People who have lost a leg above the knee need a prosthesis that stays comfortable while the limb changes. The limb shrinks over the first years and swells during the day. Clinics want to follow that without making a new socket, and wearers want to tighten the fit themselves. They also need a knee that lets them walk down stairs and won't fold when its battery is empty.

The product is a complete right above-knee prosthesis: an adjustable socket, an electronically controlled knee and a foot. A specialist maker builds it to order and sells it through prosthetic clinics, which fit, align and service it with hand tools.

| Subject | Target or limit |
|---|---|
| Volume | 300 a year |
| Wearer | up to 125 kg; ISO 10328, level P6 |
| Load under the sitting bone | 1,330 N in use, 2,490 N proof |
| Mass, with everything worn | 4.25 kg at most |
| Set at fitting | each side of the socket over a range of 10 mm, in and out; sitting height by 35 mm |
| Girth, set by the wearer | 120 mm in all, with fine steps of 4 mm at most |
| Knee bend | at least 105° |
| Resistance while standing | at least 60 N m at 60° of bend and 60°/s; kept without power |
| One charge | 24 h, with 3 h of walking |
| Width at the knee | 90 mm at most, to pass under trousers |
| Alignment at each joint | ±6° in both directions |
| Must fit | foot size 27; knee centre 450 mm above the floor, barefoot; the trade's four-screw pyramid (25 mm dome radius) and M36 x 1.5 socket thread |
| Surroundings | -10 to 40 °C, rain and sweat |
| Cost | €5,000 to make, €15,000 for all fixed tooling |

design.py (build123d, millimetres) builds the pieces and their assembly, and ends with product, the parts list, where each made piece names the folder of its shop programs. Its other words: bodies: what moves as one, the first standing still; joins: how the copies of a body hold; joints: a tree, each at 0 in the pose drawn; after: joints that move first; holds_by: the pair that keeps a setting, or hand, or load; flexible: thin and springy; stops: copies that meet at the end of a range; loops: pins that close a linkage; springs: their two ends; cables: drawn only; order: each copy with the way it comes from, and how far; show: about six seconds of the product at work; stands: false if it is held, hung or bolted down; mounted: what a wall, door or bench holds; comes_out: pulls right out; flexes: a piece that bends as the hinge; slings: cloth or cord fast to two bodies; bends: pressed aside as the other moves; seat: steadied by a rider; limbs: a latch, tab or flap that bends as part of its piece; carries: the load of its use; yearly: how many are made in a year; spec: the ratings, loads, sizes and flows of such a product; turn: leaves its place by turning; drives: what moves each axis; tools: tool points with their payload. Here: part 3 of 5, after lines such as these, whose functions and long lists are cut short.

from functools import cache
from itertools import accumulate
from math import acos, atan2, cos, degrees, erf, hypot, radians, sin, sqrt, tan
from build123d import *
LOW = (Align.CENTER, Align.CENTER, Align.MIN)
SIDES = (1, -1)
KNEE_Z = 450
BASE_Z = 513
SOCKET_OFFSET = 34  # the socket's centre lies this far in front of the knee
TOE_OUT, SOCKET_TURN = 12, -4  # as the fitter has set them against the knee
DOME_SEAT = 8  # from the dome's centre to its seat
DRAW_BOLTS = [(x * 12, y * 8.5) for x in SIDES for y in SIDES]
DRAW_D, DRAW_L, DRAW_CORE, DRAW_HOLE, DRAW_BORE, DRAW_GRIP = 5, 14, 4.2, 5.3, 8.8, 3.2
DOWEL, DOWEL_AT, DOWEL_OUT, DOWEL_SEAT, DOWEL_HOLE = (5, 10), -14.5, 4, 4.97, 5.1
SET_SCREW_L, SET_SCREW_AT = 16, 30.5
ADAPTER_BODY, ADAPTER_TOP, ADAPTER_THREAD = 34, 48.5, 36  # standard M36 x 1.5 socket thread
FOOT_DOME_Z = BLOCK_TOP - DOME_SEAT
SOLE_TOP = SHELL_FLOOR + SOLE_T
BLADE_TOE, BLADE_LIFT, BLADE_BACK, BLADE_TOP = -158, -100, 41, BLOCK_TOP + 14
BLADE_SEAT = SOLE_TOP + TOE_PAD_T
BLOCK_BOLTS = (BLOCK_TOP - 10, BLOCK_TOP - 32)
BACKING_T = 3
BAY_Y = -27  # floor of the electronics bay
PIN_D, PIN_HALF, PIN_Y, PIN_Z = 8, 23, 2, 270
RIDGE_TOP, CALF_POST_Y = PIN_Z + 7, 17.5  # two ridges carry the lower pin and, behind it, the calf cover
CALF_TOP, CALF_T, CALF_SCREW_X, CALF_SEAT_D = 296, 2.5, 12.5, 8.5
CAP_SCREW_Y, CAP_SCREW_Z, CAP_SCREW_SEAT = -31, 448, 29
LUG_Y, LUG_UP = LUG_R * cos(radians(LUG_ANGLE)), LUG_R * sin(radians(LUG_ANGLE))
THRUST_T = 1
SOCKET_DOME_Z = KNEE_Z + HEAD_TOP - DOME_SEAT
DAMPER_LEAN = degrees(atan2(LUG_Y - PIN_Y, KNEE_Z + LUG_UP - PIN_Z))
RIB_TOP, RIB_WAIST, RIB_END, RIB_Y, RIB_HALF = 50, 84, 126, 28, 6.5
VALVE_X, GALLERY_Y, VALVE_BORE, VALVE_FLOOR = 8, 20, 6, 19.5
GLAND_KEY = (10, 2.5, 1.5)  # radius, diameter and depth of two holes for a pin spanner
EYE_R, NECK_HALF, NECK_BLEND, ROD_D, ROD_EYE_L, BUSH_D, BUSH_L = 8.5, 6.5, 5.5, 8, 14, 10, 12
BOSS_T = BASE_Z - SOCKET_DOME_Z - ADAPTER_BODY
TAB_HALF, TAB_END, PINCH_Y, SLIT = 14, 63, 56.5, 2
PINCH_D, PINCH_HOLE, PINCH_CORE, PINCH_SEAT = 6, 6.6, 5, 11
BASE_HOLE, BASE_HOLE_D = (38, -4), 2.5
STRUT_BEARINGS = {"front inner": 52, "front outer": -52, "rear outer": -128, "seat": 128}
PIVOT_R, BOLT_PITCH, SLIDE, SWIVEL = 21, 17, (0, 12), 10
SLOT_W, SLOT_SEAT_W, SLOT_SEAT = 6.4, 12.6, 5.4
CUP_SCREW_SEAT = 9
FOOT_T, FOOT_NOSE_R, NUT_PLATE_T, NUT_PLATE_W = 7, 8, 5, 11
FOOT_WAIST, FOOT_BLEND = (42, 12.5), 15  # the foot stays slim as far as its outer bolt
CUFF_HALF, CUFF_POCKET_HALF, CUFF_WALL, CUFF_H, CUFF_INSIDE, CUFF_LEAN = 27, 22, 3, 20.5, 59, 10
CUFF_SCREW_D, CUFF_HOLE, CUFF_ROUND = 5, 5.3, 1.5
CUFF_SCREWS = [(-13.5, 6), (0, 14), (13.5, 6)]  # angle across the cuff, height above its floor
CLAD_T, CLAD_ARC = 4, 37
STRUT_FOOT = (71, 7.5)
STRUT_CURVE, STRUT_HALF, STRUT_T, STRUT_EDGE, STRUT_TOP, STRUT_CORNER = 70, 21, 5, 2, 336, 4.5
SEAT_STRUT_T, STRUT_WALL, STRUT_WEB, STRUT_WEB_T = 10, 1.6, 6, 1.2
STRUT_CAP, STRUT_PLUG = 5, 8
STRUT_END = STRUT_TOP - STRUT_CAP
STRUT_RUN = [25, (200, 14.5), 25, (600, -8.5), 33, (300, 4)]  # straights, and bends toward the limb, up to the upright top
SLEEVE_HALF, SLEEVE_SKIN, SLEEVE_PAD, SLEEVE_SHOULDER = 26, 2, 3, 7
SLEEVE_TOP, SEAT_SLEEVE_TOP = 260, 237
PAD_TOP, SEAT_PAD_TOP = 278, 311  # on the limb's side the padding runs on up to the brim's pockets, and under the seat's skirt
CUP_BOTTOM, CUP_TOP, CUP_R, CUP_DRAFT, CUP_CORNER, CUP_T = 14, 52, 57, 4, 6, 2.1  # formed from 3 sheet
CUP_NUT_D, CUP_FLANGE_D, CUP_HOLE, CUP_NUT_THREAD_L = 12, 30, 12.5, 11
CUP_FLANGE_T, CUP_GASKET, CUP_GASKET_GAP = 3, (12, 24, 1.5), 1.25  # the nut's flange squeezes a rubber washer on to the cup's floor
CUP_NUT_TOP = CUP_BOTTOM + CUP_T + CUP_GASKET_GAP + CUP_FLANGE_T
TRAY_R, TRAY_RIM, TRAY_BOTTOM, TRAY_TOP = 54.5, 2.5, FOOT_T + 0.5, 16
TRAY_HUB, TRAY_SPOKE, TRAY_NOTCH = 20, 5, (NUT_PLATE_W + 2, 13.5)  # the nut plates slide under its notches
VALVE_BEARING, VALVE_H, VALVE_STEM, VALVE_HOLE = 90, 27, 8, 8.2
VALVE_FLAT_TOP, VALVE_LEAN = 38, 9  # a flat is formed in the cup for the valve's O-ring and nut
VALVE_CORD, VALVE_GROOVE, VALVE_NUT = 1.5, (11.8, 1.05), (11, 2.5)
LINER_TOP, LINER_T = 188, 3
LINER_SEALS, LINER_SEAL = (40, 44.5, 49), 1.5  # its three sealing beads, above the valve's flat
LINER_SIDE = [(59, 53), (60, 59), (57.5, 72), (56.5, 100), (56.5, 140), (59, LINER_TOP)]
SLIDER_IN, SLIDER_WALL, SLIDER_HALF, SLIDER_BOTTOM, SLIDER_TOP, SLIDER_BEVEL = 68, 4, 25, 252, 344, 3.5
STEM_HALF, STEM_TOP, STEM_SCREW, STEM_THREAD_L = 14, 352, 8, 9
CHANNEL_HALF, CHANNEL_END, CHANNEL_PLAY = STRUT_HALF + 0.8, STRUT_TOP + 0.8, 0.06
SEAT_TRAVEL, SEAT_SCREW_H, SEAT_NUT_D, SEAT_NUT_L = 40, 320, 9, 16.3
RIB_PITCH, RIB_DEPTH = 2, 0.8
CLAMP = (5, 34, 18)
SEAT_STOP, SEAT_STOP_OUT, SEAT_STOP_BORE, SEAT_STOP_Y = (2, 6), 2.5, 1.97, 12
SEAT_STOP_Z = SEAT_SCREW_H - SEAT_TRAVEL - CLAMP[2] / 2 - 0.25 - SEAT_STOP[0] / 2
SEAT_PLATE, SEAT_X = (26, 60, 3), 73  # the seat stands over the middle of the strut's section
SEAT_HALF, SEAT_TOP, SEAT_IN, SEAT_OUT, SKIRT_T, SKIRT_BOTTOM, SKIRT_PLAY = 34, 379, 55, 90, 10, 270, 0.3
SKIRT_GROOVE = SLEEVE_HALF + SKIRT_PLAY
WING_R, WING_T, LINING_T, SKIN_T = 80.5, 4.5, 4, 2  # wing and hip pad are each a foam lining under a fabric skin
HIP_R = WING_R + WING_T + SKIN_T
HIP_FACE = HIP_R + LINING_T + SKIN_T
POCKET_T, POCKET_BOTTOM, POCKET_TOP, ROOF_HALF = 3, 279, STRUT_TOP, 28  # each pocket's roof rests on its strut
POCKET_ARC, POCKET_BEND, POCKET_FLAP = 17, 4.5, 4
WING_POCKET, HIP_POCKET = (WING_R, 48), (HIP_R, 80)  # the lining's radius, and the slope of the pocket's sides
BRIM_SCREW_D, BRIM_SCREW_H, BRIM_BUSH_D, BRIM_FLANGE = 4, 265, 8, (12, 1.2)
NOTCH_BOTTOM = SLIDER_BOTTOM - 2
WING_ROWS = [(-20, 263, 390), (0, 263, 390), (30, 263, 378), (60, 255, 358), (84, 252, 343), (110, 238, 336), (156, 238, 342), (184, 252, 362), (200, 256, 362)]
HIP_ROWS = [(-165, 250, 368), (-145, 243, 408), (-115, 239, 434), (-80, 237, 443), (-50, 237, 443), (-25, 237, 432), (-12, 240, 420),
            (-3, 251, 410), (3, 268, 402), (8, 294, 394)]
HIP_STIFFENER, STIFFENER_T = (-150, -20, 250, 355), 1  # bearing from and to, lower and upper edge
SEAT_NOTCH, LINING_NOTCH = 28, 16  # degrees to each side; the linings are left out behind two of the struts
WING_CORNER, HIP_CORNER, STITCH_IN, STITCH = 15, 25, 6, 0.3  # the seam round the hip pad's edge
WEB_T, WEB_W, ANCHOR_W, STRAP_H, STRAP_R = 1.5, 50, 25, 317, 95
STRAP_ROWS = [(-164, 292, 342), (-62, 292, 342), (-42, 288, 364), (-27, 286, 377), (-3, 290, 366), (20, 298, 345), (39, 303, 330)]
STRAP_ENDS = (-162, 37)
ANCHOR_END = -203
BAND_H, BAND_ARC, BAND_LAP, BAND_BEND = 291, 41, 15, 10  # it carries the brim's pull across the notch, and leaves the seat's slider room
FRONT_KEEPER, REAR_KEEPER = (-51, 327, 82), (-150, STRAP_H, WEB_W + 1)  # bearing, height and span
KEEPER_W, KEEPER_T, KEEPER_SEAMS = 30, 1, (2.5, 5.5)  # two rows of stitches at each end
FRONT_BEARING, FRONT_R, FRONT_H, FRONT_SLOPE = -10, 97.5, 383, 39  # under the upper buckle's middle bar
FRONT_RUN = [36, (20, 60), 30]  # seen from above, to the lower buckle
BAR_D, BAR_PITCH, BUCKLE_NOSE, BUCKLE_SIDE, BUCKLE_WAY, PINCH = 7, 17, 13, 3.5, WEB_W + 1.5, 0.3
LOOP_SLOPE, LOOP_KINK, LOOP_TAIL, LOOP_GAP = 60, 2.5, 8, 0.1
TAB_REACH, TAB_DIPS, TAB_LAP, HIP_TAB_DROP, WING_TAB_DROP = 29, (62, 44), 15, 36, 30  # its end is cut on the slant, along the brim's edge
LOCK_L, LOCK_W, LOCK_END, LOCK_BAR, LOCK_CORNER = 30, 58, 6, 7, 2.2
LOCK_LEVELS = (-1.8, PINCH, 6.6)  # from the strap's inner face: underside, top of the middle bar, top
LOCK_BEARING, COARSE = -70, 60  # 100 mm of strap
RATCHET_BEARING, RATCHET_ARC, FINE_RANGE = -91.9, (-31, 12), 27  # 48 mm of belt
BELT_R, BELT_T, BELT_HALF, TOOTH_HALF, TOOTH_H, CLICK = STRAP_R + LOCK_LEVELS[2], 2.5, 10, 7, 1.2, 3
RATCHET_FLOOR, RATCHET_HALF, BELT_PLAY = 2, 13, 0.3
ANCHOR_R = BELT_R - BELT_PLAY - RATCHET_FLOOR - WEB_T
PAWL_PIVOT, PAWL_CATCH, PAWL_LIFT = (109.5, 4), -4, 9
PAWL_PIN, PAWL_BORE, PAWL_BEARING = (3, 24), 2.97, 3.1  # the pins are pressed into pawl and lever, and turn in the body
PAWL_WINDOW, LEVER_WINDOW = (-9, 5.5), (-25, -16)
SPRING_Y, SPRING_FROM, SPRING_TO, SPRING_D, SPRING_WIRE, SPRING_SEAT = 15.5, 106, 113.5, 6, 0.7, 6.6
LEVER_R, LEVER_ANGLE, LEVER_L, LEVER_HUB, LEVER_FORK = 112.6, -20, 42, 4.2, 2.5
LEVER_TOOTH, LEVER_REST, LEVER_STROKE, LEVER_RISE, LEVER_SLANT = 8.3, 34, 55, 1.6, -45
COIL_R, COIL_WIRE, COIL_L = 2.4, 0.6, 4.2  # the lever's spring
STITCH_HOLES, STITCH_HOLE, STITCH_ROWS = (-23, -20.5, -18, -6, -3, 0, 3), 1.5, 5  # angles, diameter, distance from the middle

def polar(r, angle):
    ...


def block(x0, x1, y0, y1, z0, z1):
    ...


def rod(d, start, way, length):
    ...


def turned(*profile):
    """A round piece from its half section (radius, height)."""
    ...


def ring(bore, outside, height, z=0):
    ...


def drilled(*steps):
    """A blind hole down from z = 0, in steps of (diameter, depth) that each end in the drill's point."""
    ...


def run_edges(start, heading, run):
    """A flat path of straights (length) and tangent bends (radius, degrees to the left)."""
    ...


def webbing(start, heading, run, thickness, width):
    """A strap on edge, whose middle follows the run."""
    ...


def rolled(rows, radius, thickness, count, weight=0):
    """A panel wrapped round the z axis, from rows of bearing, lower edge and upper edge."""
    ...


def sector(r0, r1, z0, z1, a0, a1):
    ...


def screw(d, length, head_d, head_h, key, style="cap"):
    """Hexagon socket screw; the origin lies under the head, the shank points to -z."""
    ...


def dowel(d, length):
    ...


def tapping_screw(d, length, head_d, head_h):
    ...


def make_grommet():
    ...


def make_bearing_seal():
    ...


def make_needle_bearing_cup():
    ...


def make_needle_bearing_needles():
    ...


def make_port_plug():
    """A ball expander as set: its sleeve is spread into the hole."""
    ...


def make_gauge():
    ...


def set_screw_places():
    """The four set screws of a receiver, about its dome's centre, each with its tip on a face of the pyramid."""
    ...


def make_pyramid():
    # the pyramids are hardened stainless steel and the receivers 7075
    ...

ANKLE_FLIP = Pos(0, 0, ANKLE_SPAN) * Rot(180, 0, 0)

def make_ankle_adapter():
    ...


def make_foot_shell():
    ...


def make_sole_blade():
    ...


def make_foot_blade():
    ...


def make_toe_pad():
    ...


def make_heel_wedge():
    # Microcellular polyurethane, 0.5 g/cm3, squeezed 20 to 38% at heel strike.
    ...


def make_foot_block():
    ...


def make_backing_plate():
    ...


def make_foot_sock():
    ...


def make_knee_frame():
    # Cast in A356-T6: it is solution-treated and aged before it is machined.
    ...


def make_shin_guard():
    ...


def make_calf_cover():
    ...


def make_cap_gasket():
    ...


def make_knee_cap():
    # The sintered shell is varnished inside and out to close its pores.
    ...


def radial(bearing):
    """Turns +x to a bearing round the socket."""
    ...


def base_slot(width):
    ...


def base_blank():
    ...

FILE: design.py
def make_base_plate():
    with BuildPart() as base:
        add(base_blank())
        extrude(base_slot(SLOT_W), -BOSS_T, mode=Mode.SUBTRACT)
        extrude(Pos(0, 0, -SLOT_SEAT) * base_slot(SLOT_SEAT_W), -BOSS_T, mode=Mode.SUBTRACT)
        add([rod(6.6, (0, 0, 0), (0, 0, -1), BOSS_T), rod(11, (0, 0, -CUP_SCREW_SEAT), (0, 0, -1), BOSS_T)], mode=Mode.SUBTRACT)
        add(rod(ADAPTER_THREAD, (0, SOCKET_OFFSET, 0), (0, 0, -1), BOSS_T), mode=Mode.SUBTRACT)
        add(block(-SLIT / 2, SLIT / 2, SOCKET_OFFSET, TAB_END, 0, -BOSS_T), mode=Mode.SUBTRACT)
        add([rod(PINCH_HOLE, (0, PINCH_Y, -BOSS_T / 2), (-1, 0, 0), 30), rod(PINCH_CORE, (0, PINCH_Y, -BOSS_T / 2), (1, 0, 0), 30),
             rod(PINCH_D, (0, PINCH_Y, -BOSS_T / 2), (1, 0, 0), TAB_HALF)], mode=Mode.SUBTRACT)
        add(rod(PINCH_SEAT, (-TAB_HALF, PINCH_Y, -BOSS_T / 2), (-1, 0, 0), 30), mode=Mode.SUBTRACT)
        add([rod(BASE_HOLE_D, (side * BASE_HOLE[0], BASE_HOLE[1], 0), (0, 0, -1), BOSS_T) for side in SIDES], mode=Mode.SUBTRACT)
    return base.part


# The cuff's frame: z runs up the foot of the strut, the origin is the centre of the strut's curve on the cuff's floor.
CUFF = Pos(STRUT_FOOT[0], 0, STRUT_FOOT[1]) * Rot(0, CUFF_LEAN, 0) * Pos(-STRUT_CURVE, 0, 0)
STRUT_KNEE = run_edges(STRUT_FOOT, 90 - CUFF_LEAN, STRUT_RUN)[-1] @ 1
STRUT_CROWN = STRUT_KNEE.X


def cuff_screw_places():
    return [Rot(0, 0, angle) * Pos(STRUT_CURVE + CUFF_WALL, 0, z) * Rot(0, 90, 0) for angle, z in CUFF_SCREWS]


def cuff_holes(d):
    return [place * rod(d, (0, 0, 1), (0, 0, -1), CUFF_WALL + SEAT_STRUT_T + CLAD_T + 2) for place in cuff_screw_places()]


def cuff_slice(radius, half, corner):
    with BuildSketch() as plan:
        Circle(radius)
        Rectangle(90, 2 * half, align=(Align.MIN, Align.CENTER), mode=Mode.INTERSECT)
        fillet(plan.vertices().filter_by_position(Axis.X, 1, radius - 1), corner)
    return plan.sketch


def cuff_plan():
    return cuff_slice(STRUT_CURVE + CUFF_WALL, CUFF_HALF, 3)


def cuff_pocket():
    return cuff_slice(STRUT_CURVE, CUFF_POCKET_HALF, 2.6)


def make_bracket():
    with BuildPart() as cuff:
        extrude(Pos(0, 0, CUFF_H) * cuff_plan(), -50)
        fillet(cuff.edges().group_by(Axis.Z)[-1].sort_by(Axis.X)[1:], CUFF_ROUND)
        extrude(cuff_pocket(), CUFF_H, mode=Mode.SUBTRACT)
        add(cuff_holes(CUFF_HOLE), mode=Mode.SUBTRACT)
    with BuildPart() as bracket:
        add(CUFF * cuff.part)
        add(block(CUFF_INSIDE, 100, -40, 40, 0, 50), mode=Mode.INTERSECT)
        with BuildSketch() as foot:
            with BuildLine():
                nose, (x, y) = CenterArc((PIVOT_R, 0), FOOT_NOSE_R, 102, 156), FOOT_WAIST
                Polyline(nose @ 1, (x, -y), (CUFF_INSIDE, -CUFF_HALF), (CUFF_INSIDE, CUFF_HALF), (x, y), nose @ 0)
            make_face()
            fillet(foot.vertices().filter_by_position(Axis.X, x - 1, x + 1), FOOT_BLEND)
            with Locations((PIVOT_R, 0)):
                Circle(3.2, mode=Mode.SUBTRACT)
            with BuildLine(mode=Mode.PRIVATE):
                kidney = CenterArc((PIVOT_R, 0), BOLT_PITCH, 1 - SWIVEL, 2 * SWIVEL - 2)
            SlotArc(kidney, 6.6, mode=Mode.SUBTRACT)
        extrude(amount=FOOT_T)
    return bracket.part


def cladding(strut_t):
    inside = STRUT_CURVE - strut_t
    with BuildPart() as plate:
        add(sector(inside - CLAD_T, inside, 0, CUFF_H, -CLAD_ARC / 2, CLAD_ARC / 2))
        add(cuff_holes(CUFF_SCREW_D), mode=Mode.SUBTRACT)
    return plate.part


def make_inner_cladding():
    return cladding(STRUT_T)


def make_seat_cladding():
    return cladding(SEAT_STRUT_T)


def make_nut_plate():
    with BuildPart() as plate:
        with BuildSketch():
            SlotCenterToCenter(BOLT_PITCH, NUT_PLATE_W)
            with GridLocations(BOLT_PITCH, 0, 2, 1):
                Circle(3, mode=Mode.SUBTRACT)
        extrude(amount=NUT_PLATE_T)
    return plate.part


def arc_section(inner, outer, half, corner=0):
    """A slice of the ring about the strut's centre of curve."""
    with BuildSketch() as section:
        Circle(outer)
        Circle(inner, mode=Mode.SUBTRACT)
        Rectangle(outer + 1, 2 * half, align=(Align.MIN, Align.CENTER), mode=Mode.INTERSECT)
        if corner:
            fillet(section.vertices(), corner)
    return section.sketch


def along_strut(section, start, top, lean=0):
    """Sweeps a section up the strut's contour, from a distance above its foot to a height, where its end may lean."""
    run = [STRUT_RUN[0] - start, *STRUT_RUN[1:], 120]
    path = [Plane.XZ * edge for edge in run_edges(Vector(*STRUT_FOOT) + Vector(*polar(start, 90 - CUFF_LEAN)), 90 - CUFF_LEAN, run)]
    with BuildPart() as swept:
        sweep(CUFF * Pos(0, 0, start) * section, Wire(path))
        split(bisect_by=Plane((STRUT_CROWN, 0, top)).rotated((0, lean, 0)), keep=Keep.BOTTOM)
    return swept.part


def strut_section(thickness):
    return arc_section(STRUT_CURVE - thickness, STRUT_CURVE, STRUT_HALF, STRUT_EDGE)


def strut_cells(play=0):
    inset = STRUT_WALL + play
    with BuildSketch() as cells:
        add(arc_section(STRUT_CURVE - SEAT_STRUT_T + inset, STRUT_CURVE - inset, STRUT_HALF - inset))
        with GridLocations(0, 2 * STRUT_WEB, 1, 2):
            Rectangle(3 * STRUT_CURVE, STRUT_WEB_T + 2 * play, mode=Mode.SUBTRACT)
        fillet(cells.vertices(), 1)
    return cells.sketch


def strut(section, top, hole_d, hole_h):
    with BuildPart() as piece:
        add(along_strut(section, 0, top))
        add([CUFF * hole for hole in cuff_holes(CUFF_HOLE)], mode=Mode.SUBTRACT)
        add(rod(hole_d, (STRUT_CROWN + 1, 0, hole_h), (-1, 0, 0), SEAT_STRUT_T + 2), mode=Mode.SUBTRACT)
    return piece.part


def make_strut():
    return strut(strut_section(STRUT_T), STRUT_TOP, BRIM_SCREW_D, BRIM_SCREW_H)


def make_seat_strut():
    return strut(strut_section(SEAT_STRUT_T) - strut_cells(), STRUT_END, SEAT_NUT_D, SEAT_SCREW_H)


def make_strut_cap():
    with BuildPart() as cap:
        extrude(strut_section(SEAT_STRUT_T), STRUT_CAP)
        with BuildSketch(Plane.YZ), Locations((0, STRUT_CAP - 20)):
            RectangleRounded(2 * STRUT_HALF + 0.2, 40, STRUT_CORNER)
        extrude(amount=100, mode=Mode.INTERSECT)
        extrude([cell for cell in strut_cells(0.15).faces() if abs(cell.center().Y) > STRUT_WEB], STRUT_PLUG, dir=(0, 0, -1))
    return cap.part


# Each sleeve is a tube of stretch fabric: an outer panel that wraps the blade's edges, and a padded one, sewn in on the limb's side.
def sleeve_hem(strut_t):
    return sqrt((STRUT_CURVE - strut_t - SLEEVE_PAD) ** 2 - (SLEEVE_HALF - SLEEVE_SKIN) ** 2)


def sleeve_section(strut_t, grow=0):
    """All that the outer panel encloses."""
    with BuildSketch() as section:
        Circle(STRUT_CURVE + grow)
        with Locations((sleeve_hem(strut_t), 0)):
            Rectangle(STRUT_CURVE, 2 * (SLEEVE_HALF - SLEEVE_SKIN + grow), align=(Align.MIN, Align.CENTER), mode=Mode.INTERSECT)
        fillet(section.vertices().group_by(Axis.X)[-1], SLEEVE_SHOULDER - SLEEVE_SKIN + grow)
    return section.sketch


def sleeve(strut_t, top):
    with BuildSketch() as panel:
        add(sleeve_section(strut_t, SLEEVE_SKIN))
        add(sleeve_section(strut_t), mode=Mode.SUBTRACT)
        fillet(panel.vertices().group_by(Axis.X)[0].sort_by(Axis.Y)[1:3], SLEEVE_SKIN - 0.1)
    return along_strut(panel.sketch, CUFF_H, top, CUFF_LEAN)


def sleeve_pad(strut_t, top):
    inside = STRUT_CURVE - strut_t
    return along_strut(arc_section(inside - SLEEVE_PAD, inside, SLEEVE_HALF - SLEEVE_SKIN), CUFF_H, top - 2, CUFF_LEAN)


def make_sleeve():
    return sleeve(STRUT_T, SLEEVE_TOP)


def make_sleeve_pad():
    return sleeve_pad(STRUT_T, PAD_TOP)


def make_seat_sleeve():
    return sleeve(SEAT_STRUT_T, SEAT_SLEEVE_TOP)


def make_seat_sleeve_pad():
    return sleeve_pad(SEAT_STRUT_T, SEAT_PAD_TOP)


# ================================================================ cup and liner
def cup_radius(h):
    return CUP_R - (CUP_TOP - h) * tan(radians(CUP_DRAFT))


VALVE_PLACE = (radial(VALVE_BEARING) * Pos(cup_radius(VALVE_FLAT_TOP) - (VALVE_FLAT_TOP - VALVE_H) * tan(radians(VALVE_LEAN)), 0, VALVE_H)
               * Rot(0, 90 + VALVE_LEAN, 0))


def cup_form(inset, top=CUP_TOP):
    with BuildPart() as form:
        add(turned((0, CUP_BOTTOM + inset), (cup_radius(CUP_BOTTOM + inset) - inset, CUP_BOTTOM + inset), (cup_radius(top) - inset, top), (0, top)))
        fillet(form.edges().filter_by(GeomType.CIRCLE).sort_by(Axis.Z)[0], CUP_CORNER - inset)
        add(VALVE_PLACE * block(-30, 30, -30, 30, -inset, 10), mode=Mode.SUBTRACT)
    return form.part


def make_cup():
    with BuildPart() as cup:
        add(cup_form(0))
        add(cup_form(CUP_T), mode=Mode.SUBTRACT)
        add(rod(CUP_HOLE, (0, 0, 0), (0, 0, 1), 20), mode=Mode.SUBTRACT)
        add(VALVE_PLACE * rod(VALVE_HOLE, (0, 0, 1), (0, 0, -1), 5), mode=Mode.SUBTRACT)
    return cup.part


def make_cup_tray():
    # Its hub stands on the base plate; four spokes and the rim carry the cup's floor, above the brackets' feet.
    width, height = TRAY_NOTCH
    with BuildPart() as tray:
        with BuildSketch(Plane.XY.offset(TRAY_BOTTOM)):
            Circle(TRAY_R)
            Circle(TRAY_R - TRAY_RIM, mode=Mode.SUBTRACT)
        extrude(amount=TRAY_TOP - TRAY_BOTTOM)
        fillet(tray.edges().group_by(Axis.Z)[0].sort_by(SortBy.LENGTH)[-1], 1.5)
        with BuildSketch(Plane.XY.offset(TRAY_BOTTOM)):
            for turn in (0, 90):
                Rectangle(2 * TRAY_R - TRAY_RIM - 1, TRAY_SPOKE, rotation=turn)
        extrude(amount=CUP_BOTTOM - TRAY_BOTTOM)
        Cylinder(TRAY_HUB / 2, CUP_BOTTOM, align=LOW)
        Cylinder(CUP_NUT_D / 2 + 0.2, CUP_BOTTOM, align=LOW, mode=Mode.SUBTRACT)
        add(turned((0, CUP_BOTTOM), (TRAY_R - 3.5, CUP_BOTTOM), (TRAY_R - 1.2, TRAY_TOP), (0, TRAY_TOP)), mode=Mode.SUBTRACT)
        add([radial(bearing) * block(TRAY_R - 10, TRAY_R + 1, -width / 2, width / 2, 0, height) for bearing in STRUT_BEARINGS.values()], mode=Mode.SUBTRACT)
    return tray.part


def cup_nut_blank():
    # It stands on the base plate, so that the screw doesn't crush the cup's floor; its thread is blind, so that the cup keeps its suction.
    under, top, r, flange, floor = CUP_NUT_TOP - CUP_FLANGE_T, CUP_NUT_TOP, CUP_NUT_D / 2, CUP_FLANGE_D / 2, CUP_NUT_THREAD_L
    return turned((3, 0), (r - 0.5, 0), (r, 0.5), (r, under), (flange, under), (flange, top - 1), (flange - 1, top), (0, top),
                  (0, floor + 2.9), (2.5, floor + 2), (2.5, floor), (3, floor))


def make_cup_nut():
    radius, d, depth = GLAND_KEY
    with BuildPart() as nut:
        add(cup_nut_blank())
        with Locations(*((side * radius, 0, CUP_NUT_TOP) for side in SIDES)):
            add(drilled((d, depth)), mode=Mode.SUBTRACT)
    return nut.part


def make_liner():
    floor = CUP_BOTTOM + CUP_T
    with BuildPart() as liner:
        add(cup_form(CUP_T))
        for h in LINER_SEALS:
            with Locations((0, 0, h)):
                Torus(cup_radius(h) - CUP_T + LINER_SEAL - 2, 2)
        with BuildSketch(Plane.XZ):
            with BuildLine():
                seal = (cup_radius(CUP_TOP) - CUP_T, CUP_TOP)
                side = Spline(*LINER_SIDE)
                Polyline(side @ 1, (0, LINER_TOP), (0, CUP_TOP), seal, side @ 0)
            make_face()
        revolve(axis=Axis.Z)
        with BuildSketch(Plane.XZ):
            with BuildLine():
                wall = Spline((0, floor + 8), (40, floor + 12), (51, 50), *((r - LINER_T, z) for r, z in LINER_SIDE[3:]),
                              tangents=((1, 0), side % 1), tangent_scalars=(1, 1))
                Polyline(wall @ 1, (0, LINER_TOP), wall @ 0)
            make_face()
        revolve(axis=Axis.Z, mode=Mode.SUBTRACT)
        # It is pressed in over the cup's nut and the valve's.
        add([rod(CUP_FLANGE_D + 2, (0, 0, floor), (0, 0, 1), CUP_NUT_TOP - floor + 0.2), VALVE_PLACE * rod(VALVE_NUT[0] + 2.5, (0, 0, 0), (0, 0, -1), CUP_T + VALVE_NUT[1] + 0.7)], mode=Mode.SUBTRACT)
    return liner.part


# ================================================================ seat
SLIDER_FACE = STRUT_CROWN + SLIDER_WALL
STEM_X = (SLIDER_IN + SLIDER_FACE) / 2
SLIDER_GROOVES = [SEAT_SCREW_H + RIB_PITCH * (k + 0.5) for k in range(-SEAT_TRAVEL // RIB_PITCH - 5, 6)]


def make_seat_slider():
    with BuildPart() as slider:
        with BuildSketch(Plane.YZ.offset(SLIDER_IN)) as front:
            with Locations((0, (SLIDER_BOTTOM + SLIDER_TOP) / 2)):
                RectangleRounded(2 * SLIDER_HALF, SLIDER_TOP - SLIDER_BOTTOM, 3)
            with Locations((0, SLIDER_TOP)):
                Rectangle(2 * STEM_HALF, 2 * (STEM_TOP - SLIDER_TOP))
            fillet([v for v in front.vertices() if abs(v.X) == STEM_HALF and v.Y == SLIDER_TOP], 4.5)
            with Locations((0, SLIDER_BOTTOM)):  # the slot is open at the bottom, so that the seat lifts off over its nut
                SlotCenterToCenter(2 * (SEAT_SCREW_H - SLIDER_BOTTOM), SEAT_NUT_D + 0.4, rotation=90, mode=Mode.SUBTRACT)
        extrude(amount=SLIDER_FACE - SLIDER_IN)
        with BuildPart(mode=Mode.SUBTRACT):  # the channel lies on the strut
            with BuildSketch(Plane.YZ), Locations((0, CHANNEL_END - 50)):
                RectangleRounded(2 * CHANNEL_HALF, 100, 4)
            extrude(amount=100)
            add(rod(2 * STRUT_CURVE, (STRUT_CROWN + CHANNEL_PLAY - STRUT_CURVE, 0, 0), (0, 0, 1), 400), mode=Mode.INTERSECT)
        with BuildSketch(), Locations(*((SLIDER_FACE, side * SLIDER_HALF) for side in SIDES)):
            RegularPolygon(SLIDER_BEVEL, 4)
        extrude(amount=STEM_TOP, mode=Mode.SUBTRACT)
        with BuildSketch(Plane.XZ), Locations(*((SLIDER_FACE, z) for z in SLIDER_GROOVES)):
            RegularPolygon(RIB_DEPTH, 4)
        extrude(amount=SLIDER_HALF, both=True, mode=Mode.SUBTRACT)
        for side in SIDES:
            add([rod(d, (STEM_X, side * STEM_SCREW, STEM_TOP), (0, 0, -1), depth) for d, depth in ((4, STEM_THREAD_L), (3.3, STEM_THREAD_L + 2))], mode=Mode.SUBTRACT)
            add(rod(SEAT_STOP_BORE, (SLIDER_FACE, side * SEAT_STOP_Y, SEAT_STOP_Z), (-1, 0, 0), SEAT_STOP[1] - SEAT_STOP_OUT + 0.3), mode=Mode.SUBTRACT)
    return slider.part


CLAMP_GROOVES = [RIB_PITCH * k for k in range(-4, 5)]
CLAMP_BITE = 0.6  # how deep its ribs sit in the slider's grooves


def make_seat_clamp():
    with BuildPart() as clamp:
        with BuildSketch(Plane.YZ):
            RectangleRounded(CLAMP[1], CLAMP[2] + 0.4, 3)
            Circle(3.2, mode=Mode.SUBTRACT)
        extrude(amount=CLAMP[0])
        with BuildSketch(Plane.XZ), Locations(*((0, z) for z in (-10, *CLAMP_GROOVES, 10))):
            RegularPolygon(RIB_DEPTH, 4)
        extrude(amount=CLAMP[1], both=True, mode=Mode.SUBTRACT)
        add(rod(SEAT_NUT_D + 0.2, (3, 0, 0), (-1, 0, 0), 4), mode=Mode.SUBTRACT)  # for the end of the nut's shank
    return clamp.part


def make_seat_nut():
    shank = SEAT_NUT_D / 2 + 0.02
    # Its shank carries the clamp, so that the screw is only pulled; the thread ends inside the strut.
    return turned((3, -2.5), (6.5, -2.5), (7, -2), (7, 0), (shank, 0), (shank, SEAT_NUT_L - 0.5), (shank - 0.3, SEAT_NUT_L), (3.2, SEAT_NUT_L),
                  (3.2, SEAT_STRUT_T - 0.2), (3, SEAT_STRUT_T - 0.2))


def make_seat_plate():
    with BuildPart() as plate:
        with BuildSketch():
            RectangleRounded(*SEAT_PLATE[:2], 6)
        extrude(amount=SEAT_PLATE[2])
        with Locations(*((STEM_X - SEAT_X, side * STEM_SCREW, SEAT_PLATE[2]) for side in SIDES)):
            CounterSinkHole(2.25, 4.5, counter_sink_angle=90)
    return plate.part


def skirt_rooms():
    """Behind the seat's skirt: a groove for the strut's padding, and a slot for the seat's plate."""
    length, width, thickness = SEAT_PLATE
    with BuildPart() as rooms:
        groove = arc_section(STRUT_CURVE - SEAT_STRUT_T - SLEEVE_PAD - SKIRT_PLAY, STRUT_CURVE + SLEEVE_SKIN, SKIRT_GROOVE, 2)
        extrude(Pos(STRUT_CROWN - STRUT_CURVE, 0, SKIRT_BOTTOM - 10) * groove, STEM_TOP - SKIRT_BOTTOM + 10)
        add(block(SEAT_X - length / 2 - SKIRT_PLAY, SEAT_X, -width / 2, width / 2, STEM_TOP, STEM_TOP + thickness))
    return rooms.part


def make_seat_pad():
    # Its skirt slides over the strut's padding, and still overlaps it with the seat at its highest.
    under, back, shoulder_r = STEM_TOP + SEAT_PLATE[2], SEAT_IN + SKIRT_T, 22
    with BuildPart() as pad:
        with BuildSketch(Plane.XZ):
            with BuildLine():
                FilletPolyline((back, under), (SEAT_OUT, under), (SEAT_OUT, SEAT_TOP), (SEAT_IN + shoulder_r, SEAT_TOP), radius=11)
                shoulder = JernArc((SEAT_IN + shoulder_r, SEAT_TOP), (-1, 0), shoulder_r, 90)
                skirt = Line(shoulder @ 1, (SEAT_IN, SKIRT_BOTTOM))
                hem = JernArc(skirt @ 1, (0, -1), SKIRT_T / 2, 180)
                Line(hem @ 1, (back, under))
            make_face()
        extrude(amount=SEAT_HALF, both=True)
        fillet(pad.edges().group_by(Axis.Y)[0] + pad.edges().group_by(Axis.Y)[-1], 4)
        add(skirt_rooms(), mode=Mode.SUBTRACT)
    return pad.part


# ================================================================ brim
def rounded_panel(rows, radius, thickness, count, corner):
    """One layer of the brim, with rounded corners."""
    with BuildPart() as panel:
        add(rolled(rows, radius - 1, 8, count, 0.3))
        fillet([e for e in panel.edges() if e.length < 8.1], corner)
        add(Rot(0, 0, rows[0][0] - 100) * ring(2 * radius, 2 * (radius + thickness), 500), mode=Mode.INTERSECT)
    return panel.part


def bush_hole(middle, strut="front outer"):
    """A round hole of the flat, which spreads as the layer is rolled."""
    with BuildPart() as hole:
        for r in (WING_R, HIP_FACE + 2):
            with BuildSketch(Plane.YZ.offset(r)), Locations((0, BRIM_SCREW_H)):
                Ellipse((BRIM_BUSH_D / 2 + 0.25) * r / middle, BRIM_BUSH_D / 2 + 0.25)
        loft()
    return radial(STRUT_BEARINGS[strut]) * hole.part


def wing_layer(radius, thickness):
    seat = STRUT_BEARINGS["seat"] - 90
    with BuildPart() as layer:
        add(rounded_panel(WING_ROWS, radius, thickness, 40, WING_CORNER))
        add(sector(WING_R - 2, HIP_R + 2, NOTCH_BOTTOM, 400, seat - SEAT_NOTCH, seat + SEAT_NOTCH), mode=Mode.SUBTRACT)
    return layer.part

def relieved(layer, strut):
    middle = STRUT_BEARINGS[strut] - 90
    with BuildPart() as lining:
        add(layer)
        add(sector(WING_R - 2, HIP_FACE, 0, POCKET_TOP, middle - LINING_NOTCH, middle + LINING_NOTCH), mode=Mode.SUBTRACT)
    return lining.part


def make_wing_lining():
    return relieved(wing_layer(WING_R, WING_T), "front inner")


def make_brim_wing():
    with BuildPart() as wing:
        add(wing_layer(WING_R + WING_T, SKIN_T))
        add(bush_hole(HIP_R - SKIN_T / 2, "front inner"), mode=Mode.SUBTRACT)
    return wing.part


def hip_layer(radius, thickness):
    with BuildPart() as layer:
        add(rounded_panel(HIP_ROWS, radius, thickness, 48, HIP_CORNER))
        add(bush_hole(radius + thickness / 2), mode=Mode.SUBTRACT)
    return layer.part


def make_hip_lining():
    return relieved(hip_layer(HIP_R, LINING_T), "rear outer")


def hip_blank():
    return hip_layer(HIP_R + LINING_T, SKIN_T)


def hip_seam(blank):
    """Points on the hip pad's outer face, at an even distance from its edge."""
    edge, skin, points = blank.faces().sort_by(SortBy.AREA)[-1].outer_wire(), HIP_FACE, []
    middle = Vector(*polar(skin, (HIP_ROWS[0][0] + HIP_ROWS[-1][0]) / 2 - 90), STRAP_H)
    way = 1 if Vector((edge @ 0).X, (edge @ 0).Y).cross(edge % 0).dot(middle - edge @ 0) > 0 else -1
    for k in range(120):
        at = edge @ (k / 120)
        at += Vector(at.X, at.Y).cross(edge % (k / 120)).normalized() * way * STITCH_IN
        points.append(Vector(at.X, at.Y).normalized() * skin + Vector(0, 0, at.Z))
    return points


def make_hip_pad():
    blank = hip_blank()
    points = hip_seam(blank)

    def section(before, at, after):
        out = Vector(at.X, at.Y).normalized()
        across = out.cross(after - before).normalized() * 2 * STITCH
        return Wire.make_polygon([at - out * STITCH, at + out * STITCH + across, at + out * STITCH - across])
    sections = [section(points[k - 1], at, points[(k + 1) % len(points)]) for k, at in enumerate(points)]
    with BuildPart() as pad:
        add(blank)
        add(Solid.make_loft(sections), mode=Mode.SUBTRACT)
    return pad.part


STIFFENER_R = HIP_R + LINING_T - STIFFENER_T


def make_hip_stiffener():
    start, end, low, high = HIP_STIFFENER
    with BuildPart() as sheet:
        add(sector(STIFFENER_R, STIFFENER_R + STIFFENER_T, low, high, start - 90, end - 90))
        fillet([e for e in sheet.edges() if e.length < STIFFENER_T + 0.1], 12)
        add(bush_hole(STIFFENER_R + STIFFENER_T / 2), mode=Mode.SUBTRACT)
    return sheet.part


BRIM_BUSH_L, WING_BUSH_L = (round(face - STRUT_CROWN - 0.1, 1) for face in (HIP_FACE, HIP_R))


def flanged_bush(length):
    shank, (flange, thick) = BRIM_BUSH_D / 2, BRIM_FLANGE
    return turned((2.25, 0), (shank - 0.3, 0), (shank, 0.3), (shank, length), (flange / 2, length), (flange / 2, length + thick - 0.4),
                  (flange / 2 - 0.4, length + thick), (2.25, length + thick))


def make_brim_bush():
    return flanged_bush(BRIM_BUSH_L)


def make_wing_bush():
    return flanged_bush(WING_BUSH_L)


POCKET_R = STRUT_CROWN - STRUT_T - POCKET_T / 2 - 0.2


def pocket_run(lining, slope):
    """From one flap on the lining, in round the strut, and out to the other."""
    flap, root = lining - POCKET_T / 2, POCKET_R + POCKET_BEND
    aside = root * cos(radians(slope)) - 2 * POCKET_BEND
    turn = degrees(acos(aside / (flap - POCKET_BEND)))
    side = [(POCKET_BEND, -slope), (flap - POCKET_BEND) * sin(radians(turn)) - root * sin(radians(slope)), (POCKET_BEND, turn), (flap, POCKET_FLAP)]
    start = slope - turn - POCKET_ARC - POCKET_FLAP
    return polar(flap, start), start + 90, [*side[::-1], (POCKET_R, 2 * POCKET_ARC), *side]


def make_wing_pocket():
    return webbing(*pocket_run(*WING_POCKET), POCKET_T, POCKET_TOP - POCKET_BOTTOM)


def make_hip_pocket():
    return webbing(*pocket_run(*HIP_POCKET), POCKET_T, POCKET_TOP - POCKET_BOTTOM)


def pocket_roof(lining):
    with BuildPart() as roof:
        extrude(arc_section(POCKET_R - POCKET_T / 2, lining, ROOF_HALF, 4), POCKET_T)
    return roof.part


def make_wing_roof():
    return pocket_roof(WING_R)


def make_hip_roof():
    return pocket_roof(HIP_R)


def strap_run(radius, start, leave, end):
    """Round the hip pad from one bearing to the next, down a tangent on to the wing, and along it to the end."""
    way, flat, kink = (1 if end > start else -1), 2, 6
    outer, inner = radius + WEB_T / 2, HIP_R + WEB_T / 2
    reach = hypot(outer - kink, flat)
    dip = degrees(acos((inner - kink) / reach) + atan2(flat, outer - kink))
    run = [(outer, leave - start), flat, (kink, way * dip), sqrt(reach**2 - (inner - kink) ** 2), (inner, end - leave - way * dip)]
    return polar(outer, start - 90), start - 90 + way * 90, run


HIP_STRAP = strap_run(STRAP_R, STRAP_ENDS[0], HIP_ROWS[-1][0], STRAP_ENDS[1])
ANCHOR_STRAP = strap_run(ANCHOR_R, RATCHET_BEARING + RATCHET_ARC[1], HIP_ROWS[0][0], ANCHOR_END)


def band_run():
    lie, end = HIP_R + WEB_T / 2, -BAND_ARC - BAND_LAP
    (x, y), (c, s) = polar(lie, BAND_ARC), polar(1, BAND_ARC)
    ramp = (SLIDER_FACE + SEAT_STOP_OUT + SLIDE[1] + WEB_T - x - BAND_BEND * (1 - c)) / s
    side = [(BAND_BEND, BAND_ARC), ramp, (lie, BAND_LAP)]
    return polar(lie, end), end + 90, [*side[::-1], 2 * (y - ramp * c - BAND_BEND * s), *side]


def make_hip_strap():
    with BuildPart() as strap:
        add(Pos(0, 0, STRAP_H) * webbing(*HIP_STRAP, WEB_T, 3 * WEB_W))
        add(rolled(STRAP_ROWS, HIP_R - 2, 14, 60), mode=Mode.INTERSECT)
    return strap.part


def make_anchor_strap():
    return webbing(*ANCHOR_STRAP, WEB_T, ANCHOR_W)


def make_seat_band():
    return webbing(*band_run(), WEB_T, ANCHOR_W)


def keeper_run(span):
    ramp = (STRAP_R + WEB_T + 0.2 - HIP_FACE - 4 * (1 - cos(radians(45)))) / sin(radians(45))
    side = [(2, 45), ramp, (2, -45), 8]
    run = [*side[::-1], span, *side]
    return (0, -(run_edges((0, 0), 90, run)[-1] @ 1).Y / 2), 90, run


def keeper(span):
    start, heading, run = keeper_run(span)
    with BuildPart() as loop:
        add(webbing(start, heading, run, KEEPER_T, KEEPER_W))
        with BuildSketch(), Locations(*((KEEPER_T / 2, side * (start[1] + at)) for side in SIDES for at in KEEPER_SEAMS)):
            RegularPolygon(STITCH, 4)
        extrude(amount=KEEPER_W / 2 - 2, both=True, mode=Mode.SUBTRACT)
    return loop.part


def make_front_keeper():
    return keeper(FRONT_KEEPER[2])


def make_rear_keeper():
    return keeper(REAR_KEEPER[2])


# The webbing passes under a buckle's bar, rises round it in a loop, and comes down on itself.
LOOP_R = (BAR_D + WEB_T) / 2
LOOP_RAMP = (2 * LOOP_R - WEB_T - LOOP_GAP - (LOOP_R + LOOP_KINK) * (1 - cos(radians(LOOP_SLOPE)))) / sin(radians(LOOP_SLOPE))
LOOP = [(LOOP_R, -90 - LOOP_SLOPE / 2), (LOOP_R, -90 - LOOP_SLOPE / 2), LOOP_RAMP, (LOOP_KINK, LOOP_SLOPE), LOOP_TAIL]
LOOP_END = (WEB_T + LOOP_GAP, -(run_edges((0, 0), 90, LOOP)[-1] @ 1).Y)
SLANT, FLIP, FALL = Rot(-FRONT_SLOPE, 0, 0), Rot(180, 0, 0), tan(radians(FRONT_SLOPE))
FRONT_PLAN = run_edges((0, 0), 90, FRONT_RUN)
FRONT_END = Pos(FRONT_PLAN[-1] @ 1 - Vector(0, 0, FALL * Wire(FRONT_PLAN).length)) * Rot(0, 0, FRONT_RUN[1][1])
FRONT = radial(FRONT_BEARING) * Pos(FRONT_R, 0, FRONT_H)
BUCKLES = [FRONT * FLIP, FRONT * FRONT_END]
TABS = [place * SLANT * Pos(0, BAR_PITCH, 0) * SLANT.inverse() for place in BUCKLES]


def looped_end(reach):
    with BuildPart() as end:
        add(SLANT * webbing(LOOP_END, -90, [*LOOP[::-1], reach + WEB_W], WEB_T, WEB_W))
        split(bisect_by=Plane.XZ.offset(-reach))
    return end.part


def sloping(run):
    """Webbing that is looped round a bar, and falls at the front strap's slope while it follows a run."""
    def section(edge, t, gone):
        at, out = edge @ t - Vector(0, 0, FALL * (gone + t * edge.length)), (edge % t).cross(Vector(0, 0, WEB_T / 2))
        up = Vector(0, 0, WEB_W / 2 / cos(radians(FRONT_SLOPE)))
        return Wire.make_polygon([at - out - up, at + out - up, at + out + up, at - out + up])
    edges = run_edges((0, 0), 90, run)
    with BuildPart() as strap:
        add(looped_end(run[0]))
        for edge, gone in zip(edges[1:], accumulate(edge.length for edge in edges)):
            steps = 1 if edge.geom_type == GeomType.LINE else 8
            add(Solid.make_loft([section(edge, k / steps, gone) for k in range(steps + 1)], ruled=steps == 1))
    return strap.part


def make_front_strap():
    # Both ends are free tails, which the strap's own pull jams under the buckles' noses; it is drawn in or let out at either.
    with BuildPart() as strap:
        add(sloping(FRONT_RUN[:-1]))
        add(FRONT_END * FLIP * looped_end(FRONT_RUN[-1]))
    return strap.part


def make_front_buckle():
    half, under = BUCKLE_WAY / 2, 1.5 * WEB_T + LOOP_GAP - PINCH
    with BuildPart() as buckle:
        with BuildSketch(Plane.XY.offset(-half - BUCKLE_SIDE)) as side:
            with BuildLine():
                rear = CenterArc((LOOP_R, BAR_PITCH + 2), BAR_D / 2, 0, 180)
                Polyline(rear @ 1, (LOOP_R - BAR_D / 2, -BUCKLE_NOSE), (under + 2.5, -BUCKLE_NOSE), (LOOP_R + BAR_D / 2, -2), rear @ 0)
            make_face()
        extrude(amount=BUCKLE_SIDE)
        fillet(buckle.edges().group_by(Axis.Z)[0], 1)
        mirror(about=Plane.XY)
        with BuildSketch():
            with Locations((LOOP_R, 0), (LOOP_R, BAR_PITCH)):
                Circle(BAR_D / 2 - 0.05)
            with Locations((under, 0.3 - BUCKLE_NOSE)):
                RectangleRounded(2.5, 5, 0.8, align=Align.MIN)
        extrude(amount=half, both=True)
    return buckle.part


def tab_run(place, dip, radius):
    """Straight on from the buckle, down on to the brim, and along it."""
    lie, ahead, left = radius + WEB_T / 2, Vector(*polar(1, 90 + dip)), Vector(*polar(1, 180 + dip))
    bend = Vector(-LOOP_KINK, TAB_REACH) - place.inverse().position
    aside = bend.dot(left) - 2 * LOOP_KINK
    turn = degrees(acos(-aside / (lie + LOOP_KINK)))
    return [TAB_REACH, (LOOP_KINK, dip), -(lie + LOOP_KINK) * sin(radians(turn)) - bend.dot(ahead), (LOOP_KINK, -turn), (lie, TAB_LAP)]


HIP_TAB, WING_TAB = map(tab_run, TABS, TAB_DIPS, (HIP_FACE, HIP_R + WEB_T))


def buckle_tab(run, drop):
    with BuildPart() as tab:
        add(sloping(run))
        split(bisect_by=Plane.XY.offset(-drop))
    return tab.part


def make_hip_tab():
    return buckle_tab(HIP_TAB, HIP_TAB_DROP)


def make_wing_tab():
    return buckle_tab(WING_TAB, WING_TAB_DROP)


def lock_plan():
    with BuildSketch(Plane.YZ) as plan:
        RectangleRounded(LOCK_L, LOCK_W, LOCK_CORNER)
    return plan.sketch


def lock_pockets():
    """The strap's way: one pocket over the middle bar, and an open one under each outer bar. Where they overlap, they leave the two slots."""
    with BuildSketch(Plane.YZ) as over:
        RectangleRounded(LOCK_L - 2 * LOCK_END, BUCKLE_WAY, LOCK_CORNER)
    with BuildSketch(Plane.YZ) as under:
        with GridLocations(LOCK_BAR + LOCK_L / 2 + 2, 0, 2, 1):
            RectangleRounded(LOCK_L / 2 + 2, BUCKLE_WAY, LOCK_CORNER)
    return over.sketch, under.sketch


BELT_SCREW_ANGLE = -degrees((LOCK_L - LOCK_END) / 2 / BELT_R)
BELT_SCREWS = [Rot(0, 0, BELT_SCREW_ANGLE) * Pos(BELT_R + BELT_T, 0, side * 5) * Rot(0, 90, 0) for side in SIDES]


def make_ladder_lock():
    # It is curved to its strap. The webbing is doubled round the middle bar, and its own pull jams the tail under the outer one;
    def shell(r0, r1):
        return ring(2 * (STRAP_R + r0), 2 * (STRAP_R + r1), 100, -50)
    under, bar, top = LOCK_LEVELS
    with BuildPart() as lock:
        extrude(lock_plan(), STRAP_R + 20)
        add(shell(under, top), mode=Mode.INTERSECT)
        for pocket, depth in zip(lock_pockets(), ((bar, 15), (-5, WEB_T - PINCH))):
            with BuildPart(mode=Mode.SUBTRACT):
                extrude(pocket, STRAP_R + 20)
                add(shell(*depth), mode=Mode.INTERSECT)
        add([place * rod(2.5, (0, 0, 0), (0, 0, -1), BELT_T + 6.5) for place in BELT_SCREWS], mode=Mode.SUBTRACT)
    return lock.part


TOOTH_ROOT = BELT_R + BELT_T
CLICK_ANGLE = degrees(CLICK / TOOTH_ROOT)


def make_toothed_belt():
    middle = RATCHET_BEARING - LOCK_BEARING
    stop = middle + RATCHET_ARC[0] - FINE_RANGE
    with BuildPart() as belt:
        add(sector(BELT_R, TOOTH_ROOT, -BELT_HALF, BELT_HALF, stop - 6, BELT_SCREW_ANGLE + 2.5))
        add(sector(BELT_R, TOOTH_ROOT + 3, -BELT_HALF, BELT_HALF, stop - 6, stop))  # pull tab and end stop
        with BuildSketch():
            for k in range(-4, 29):
                face = middle + PAWL_CATCH - k * CLICK_ANGLE
                Polygon(polar(TOOTH_ROOT - 0.5, face), polar(TOOTH_ROOT - 0.5, face - 0.9 * CLICK_ANGLE), polar(TOOTH_ROOT, face - 0.9 * CLICK_ANGLE),
                        polar(TOOTH_ROOT + TOOTH_H, face - 0.25 * CLICK_ANGLE), polar(TOOTH_ROOT + TOOTH_H, face - 0.1 * CLICK_ANGLE), polar(TOOTH_ROOT, face), align=None)
        extrude(amount=TOOTH_HALF, both=True)
        add([place * rod(2.9, (0, 0, 1), (0, 0, -1), 5) for place in BELT_SCREWS], mode=Mode.SUBTRACT)
    return belt.part


RATCHET_TOP = TOOTH_ROOT + BELT_PLAY + 4
LEVER_PLACE = Rot(0, 0, LEVER_ANGLE) * Pos(LEVER_R, 0, 0)
LEG_ROOF = 106.5  # the lever spring's leg hooks under the bridge here


def make_ratchet_body():
    # It is sewn to its strap through the two windows before the belt goes in; the thread lies in grooves under the belt.
    floor, roof, cheek = BELT_R - BELT_PLAY, TOOTH_ROOT + BELT_PLAY, TOOTH_HALF + 0.4
    with BuildPart() as body:
        add(sector(floor - RATCHET_FLOOR, RATCHET_TOP, -RATCHET_HALF, RATCHET_HALF, *RATCHET_ARC))
        with BuildSketch():
            with Locations((PAWL_PIVOT[0] - 2, PAWL_PIVOT[1])):
                SlotOverall(13, 9)
            with Locations(LEVER_PLACE * Pos(-2.5, -0.5)):
                RectangleRounded(16, 12, 5)
        extrude(amount=RATCHET_HALF, both=True)
        add(sector(floor, roof, -BELT_HALF - BELT_PLAY, BELT_HALF + BELT_PLAY, -40, 20), mode=Mode.SUBTRACT)
        add(sector(floor, roof + TOOTH_H, -cheek, cheek, -40, 20), mode=Mode.SUBTRACT)
        add([sector(floor, 125, -cheek, cheek, *window) for window in (PAWL_WINDOW, LEVER_WINDOW)], mode=Mode.SUBTRACT)
        add(sector(RATCHET_TOP, 125, -cheek, cheek, LEVER_WINDOW[1], PAWL_WINDOW[0]), mode=Mode.SUBTRACT)
        add(sector(floor, LEG_ROOF, -LEVER_FORK, LEVER_FORK, -40, LEVER_ANGLE), mode=Mode.SUBTRACT)
        for z in (-STITCH_ROWS, STITCH_ROWS):
            add(sector(floor - 0.6, roof, z - STITCH_HOLE / 2 - 0.1, z + STITCH_HOLE / 2 + 0.1, STITCH_HOLES[0] - 1, STITCH_HOLES[-1] + 1), mode=Mode.SUBTRACT)
            add([rod(STITCH_HOLE, (*polar(floor, a), z), (*polar(-1, a), 0), RATCHET_FLOOR + 1) for a in STITCH_HOLES], mode=Mode.SUBTRACT)
        add(rod(SPRING_SEAT, (SPRING_FROM, SPRING_Y, 0), (1, 0, 0), 10), mode=Mode.SUBTRACT)
        add(rod(PAWL_BEARING, (*PAWL_PIVOT, -20), (0, 0, 1), 40), mode=Mode.SUBTRACT)
        with BuildSketch(), Locations(LEVER_PLACE * Rot(0, 0, LEVER_SLANT) * Pos(LEVER_RISE / 2, 0)):
            SlotCenterToCenter(LEVER_RISE, PAWL_PIN[0] + 0.3)
        extrude(amount=RATCHET_HALF, both=True, mode=Mode.SUBTRACT)
    return body.part


def swung(at, pivot, angle):
    """A point turned about a pivot."""
    return tuple(Vector(*pivot) + (Vector(*at) - Vector(*pivot)).rotate(Axis.Z, angle))[:2]


def make_pawl():
    x, y = PAWL_PIVOT
    stop = swung(polar(RATCHET_TOP, RATCHET_ARC[1] - 0.3), PAWL_PIVOT, -PAWL_LIFT)  # pressed, the tail meets the body's end
    with BuildPart() as pawl:
        with BuildSketch():
            # The catch leans 14 degrees and the pivot lies 22 degrees out, so the belt's pull draws the pawl in.
            Polygon(polar(TOOTH_ROOT + 0.15, PAWL_CATCH + 0.07), polar(TOOTH_ROOT + 0.15, PAWL_CATCH + 0.27), polar(TOOTH_ROOT + 1.7, PAWL_CATCH + 1.3), (x - 2.5, y),
                    (x + 1.6, y + 2), (x + 1.6, y + 12), stop, (x - 5, y + 37), (x - 2.5, y + 38), (x + 5, y + 18), (x + 6.5, y + 11), (x + 3, y - 2),
                    polar(TOOTH_ROOT + 3, PAWL_CATCH - 0.32), align=None)
            with Locations(PAWL_PIVOT):
                Circle(3.5)
            offset(amount=2.1)  # rounds the inside corners for a 4 mm cutter
            offset(amount=-2.1)
            with Locations(PAWL_PIVOT):
                Circle(PAWL_BORE / 2, mode=Mode.SUBTRACT)
        extrude(amount=TOOTH_HALF, both=True)
        add(rod(SPRING_SEAT, (SPRING_TO, SPRING_Y, 0), (-1, 0, 0), 8), mode=Mode.SUBTRACT)
    return pawl.part


def make_pawl_spring():
    return ring(SPRING_D - 2 * SPRING_WIRE, SPRING_D, SPRING_TO - SPRING_FROM)


LEVER_BACK, LEVER_GAP = COIL_R - COIL_WIRE / 2, 8  # the face on which the spring's leg lies, and the end of the gap for its coil


def on_bridge(along):
    """A point of the ratchet's top, seen from the lever's pivot."""
    return sqrt(RATCHET_TOP**2 - along**2) - LEVER_R, along


def make_ratchet_lever():
    tip = Vector(*polar(LEVER_TOOTH, 180 - LEVER_REST))
    lifted = Vector(*polar(LEVER_RISE, LEVER_SLANT))
    heel = swung(Vector(*on_bridge(8.5)) - lifted, (0, 0), -LEVER_STROKE)  # it meets the middle bridge at the end of the stroke
    with BuildPart() as lever:
        with BuildSketch():
            with BuildLine():
                under = RadiusArc(on_bridge(-2), on_bridge(-22), RATCHET_TOP)  # it rests on the end bridge
                Polyline(under @ 1, (-7, -LEVER_L), (-4.5, -LEVER_L), (-2.5, -24), (LEVER_BACK, -14), (LEVER_BACK, -2), (LEVER_HUB, 1), (heel[0] + 1.5, heel[1] - 1.5), heel,
                         tip + Vector(*polar(7, 40 - LEVER_REST)), tip, tip * 0.4, under @ 0)
            make_face()
            Circle(LEVER_HUB)
            offset(amount=2.1)  # rounds the inside corners for a 4 mm cutter
            offset(amount=-2.1)
            Circle(PAWL_BORE / 2, mode=Mode.SUBTRACT)
        extrude(amount=TOOTH_HALF, both=True)
        with BuildSketch(Plane.YZ), Locations((20 - LEVER_GAP, 0)):
            RectangleRounded(40, 2 * LEVER_FORK, 2.1)
        extrude(amount=20, both=True, mode=Mode.SUBTRACT)
    return lever.part


LEG_BENDS = [(COIL_R, -6.5), (LEG_ROOF - COIL_WIRE / 2 - LEVER_R - 0.3, -8.3)]
LEG_TIPS = [(COIL_R, -13, (COIL_L - COIL_WIRE) / 2), (LEG_BENDS[1][0] - 0.4, LEG_BENDS[1][1] - 4, (COIL_WIRE - COIL_L) / 2)]


def make_lever_spring():
    # One leg presses the lever shut; the other, under the end bridge, draws its pin down the slots.
    with BuildPart() as spring:
        add(ring(2 * COIL_R - COIL_WIRE - 0.1, 2 * COIL_R + COIL_WIRE + 0.1, COIL_L + 0.1, -COIL_L / 2 - 0.05))
        for side, (x, y), tip in zip(SIDES, LEG_BENDS, LEG_TIPS):
            leave = degrees(atan2(y, x) - side * acos(COIL_R / hypot(x, y)))
            start, bend = Vector(*polar(COIL_R, leave), tip[2]), Vector(x, y, tip[2])
            leg = Wire.make_polygon([start, bend, Vector(tip)], close=False)
            with BuildSketch(Plane(start, z_dir=bend - start)):
                Circle(COIL_WIRE / 2)
            sweep(path=leg, transition=Transition.RIGHT)
    return spring.part


# ================================================================ places
FOOT = Rot(0, 0, -TOE_OUT)
TOE = (0, (BLADE_TOE + BLADE_LIFT) / 2, BLADE_SEAT)
SOCKET = Rot(0, 0, SOCKET_TURN) * Pos(0, -SOCKET_OFFSET, BASE_Z)
STRUTS = {name: SOCKET * radial(bearing) for name, bearing in STRUT_BEARINGS.items()}
PLAIN_STRUTS = [place for name, place in STRUTS.items() if name != "seat"]
SEAT = STRUTS["seat"]
DOMES = {"foot": Pos(0, 0, FOOT_DOME_Z), "shin": Pos(0, 0, FOOT_DOME_Z) * ANKLE_FLIP, "socket": Pos(0, 0, SOCKET_DOME_Z)}
HEAD = Pos(0, 0, KNEE_Z)
DAMPER = Pos(0, LUG_Y, KNEE_Z + LUG_UP) * Rot(-DAMPER_LEAN, 0, 0)
SWING, NEEDLE = (DAMPER * Pos(side * VALVE_X, GALLERY_Y, -RIB_TOP) for side in SIDES)
STRAPS = SOCKET * Pos(0, 0, STRAP_H)
LOCK, RATCHET = STRAPS * radial(LOCK_BEARING), STRAPS * radial(RATCHET_BEARING)
LEVER = RATCHET * LEVER_PLACE
OUT, BACK, FORWARD, DOWN = Rot(0, 90, 0), Rot(-90, 0, 0), Rot(90, 0, 0), Rot(180, 0, 0)  # turn +z to +x, +y, -y, -z
CLAMP_X = SLIDER_FACE - CLAMP_BITE
BRIM_BUSH, WING_BUSH = (STRUTS[name] * Pos(STRUT_CROWN, 0, BRIM_SCREW_H) * OUT for name in ("front outer", "front inner"))
KEEPERS = [SOCKET * radial(bearing) * Pos(HIP_FACE + KEEPER_T / 2, 0, h) * FORWARD for bearing, h, _ in (FRONT_KEEPER, REAR_KEEPER)]
POCKET, ROOF = Pos(0, 0, (POCKET_BOTTOM + POCKET_TOP) / 2), Pos(0, 0, POCKET_TOP)


def sideways(side, x, y, z):
    return Pos(side * x, y, z) * Rot(0, side * 90, 0)


if __name__ == "__main__":
    pyramid, set_screw, foot_bolt = make_pyramid(), screw(8, SET_SCREW_L, 8, 0, 4, "set"), screw(8, 25, 14, 4.4, 5, "button")
    axle_washer, axle_screw, pin_washer, pin_screw = ring(5.3, 15, 1.2), screw(5, 10, 9.5, 2.75, 3, "button"), ring(4.3, 9, 0.8), screw(4, 8, 7.6, 2.2, 2.5, "button")
    needle_cup, needles, thrust_washer, bush = make_needle_bearing_cup(), make_needle_bearing_needles(), ring(12.1, 24, THRUST_T), ring(PIN_D + 0.04, BUSH_D + 0.04, BUSH_L, -BUSH_L / 2)
    cap_screw, board_screw, belt_screw = screw(3, 8, 5.5, 3, 2.5), *(screw(2.5, length, 4.7, 1.3, 1.5, "button") for length in (6, 5))
    port_plug, grommet, bearing_seal, bay_screw = make_port_plug(), make_grommet(), make_bearing_seal(), tapping_screw(2.9, 9.5, 5.5, 2.4)
    pyramid_dowel, draw_bolt, ratchet_pin, gauge = dowel(*DOWEL), screw(DRAW_D, DRAW_L, 8.5, 5, 4), dowel(*PAWL_PIN), make_gauge()
    bracket, inner_cladding, nut_plate, plain_strut = make_bracket(), make_inner_cladding(), make_nut_plate(), make_strut()
    outer_sleeve, plain_pad, hip_pocket, hip_roof, front_buckle = make_sleeve(), make_sleeve_pad(), make_hip_pocket(), make_hip_roof(), make_front_buckle()
    cuff_screw, long_cuff_screw = (screw(CUFF_SCREW_D, length, 9.5, 2.75, 3, "button") for length in (12, 18))
    strut_bolt, bolt_washer, plate_screw = screw(6, 20, 10, 6, 5), ring(6.4, 12, 1.6), screw(4, 10, 8.96, 0, 2.5, "sunk")
    bolt_places = [place * Pos(r, 0, -SLOT_SEAT) * DOWN for place in STRUTS.values() for r in (PIVOT_R, PIVOT_R + BOLT_PITCH)]
    assembly = Compound(children=[
        FOOT * make_foot_shell(),  # Foot shell-1
        FOOT * make_sole_blade(),  # Sole blade-1
        FOOT * Pos(0, 0, SOLE_TOP) * make_toe_pad(),  # Toe pad-1
        FOOT * make_heel_wedge(),  # Heel wedge-1
        FOOT * make_foot_blade(),  # Foot blade-1
        FOOT * make_foot_sock(),  # Foot sock-1
        FOOT * make_foot_block(),  # Foot block-1
        FOOT * Pos(0, BLADE_BACK, sum(BLOCK_BOLTS) / 2) * BACK * make_backing_plate(),  # Backing plate-1
        *[FOOT * Pos(0, BLADE_BACK + BACKING_T, z) * BACK * foot_bolt for z in BLOCK_BOLTS],  # Foot bolt
        *[dome * pyramid for dome in DOMES.values()],  # Pyramid
        *[dome * Pos(0, DOWEL_AT, DOME_SEAT + DOWEL_OUT - DOWEL[1]) * pyramid_dowel for dome in DOMES.values()],  # Pyramid dowel
        *[dome * Pos(x, y, DOME_SEAT + DRAW_GRIP) * draw_bolt for dome in DOMES.values() for x, y in DRAW_BOLTS],  # Draw bolt
        *[dome * place * set_screw for dome in DOMES.values() for place in set_screw_places()],  # Set screw
        DOMES["foot"] * make_ankle_adapter(),  # Ankle adapter-1
        Location() * make_knee_frame(),  # Knee frame-1
        Location() * make_shin_guard(),  # Shin guard-1
        Location() * make_calf_cover(),  # Calf cover-1
        Location() * make_knee_cap(),  # Knee cap-1
        *[sideways(s, CAP_SCREW_SEAT, CAP_SCREW_Y, CAP_SCREW_Z) * cap_screw for s in SIDES],  # Cap screw
        *[Pos(s * CALF_SCREW_X, CALF_POST_Y + 3, PIN_Z) * BACK * cap_screw for s in SIDES],  # Cap screw
        Pos(0, BAY_Y, 0) * FORWARD * make_cap_gasket(),  # Cap gasket-1
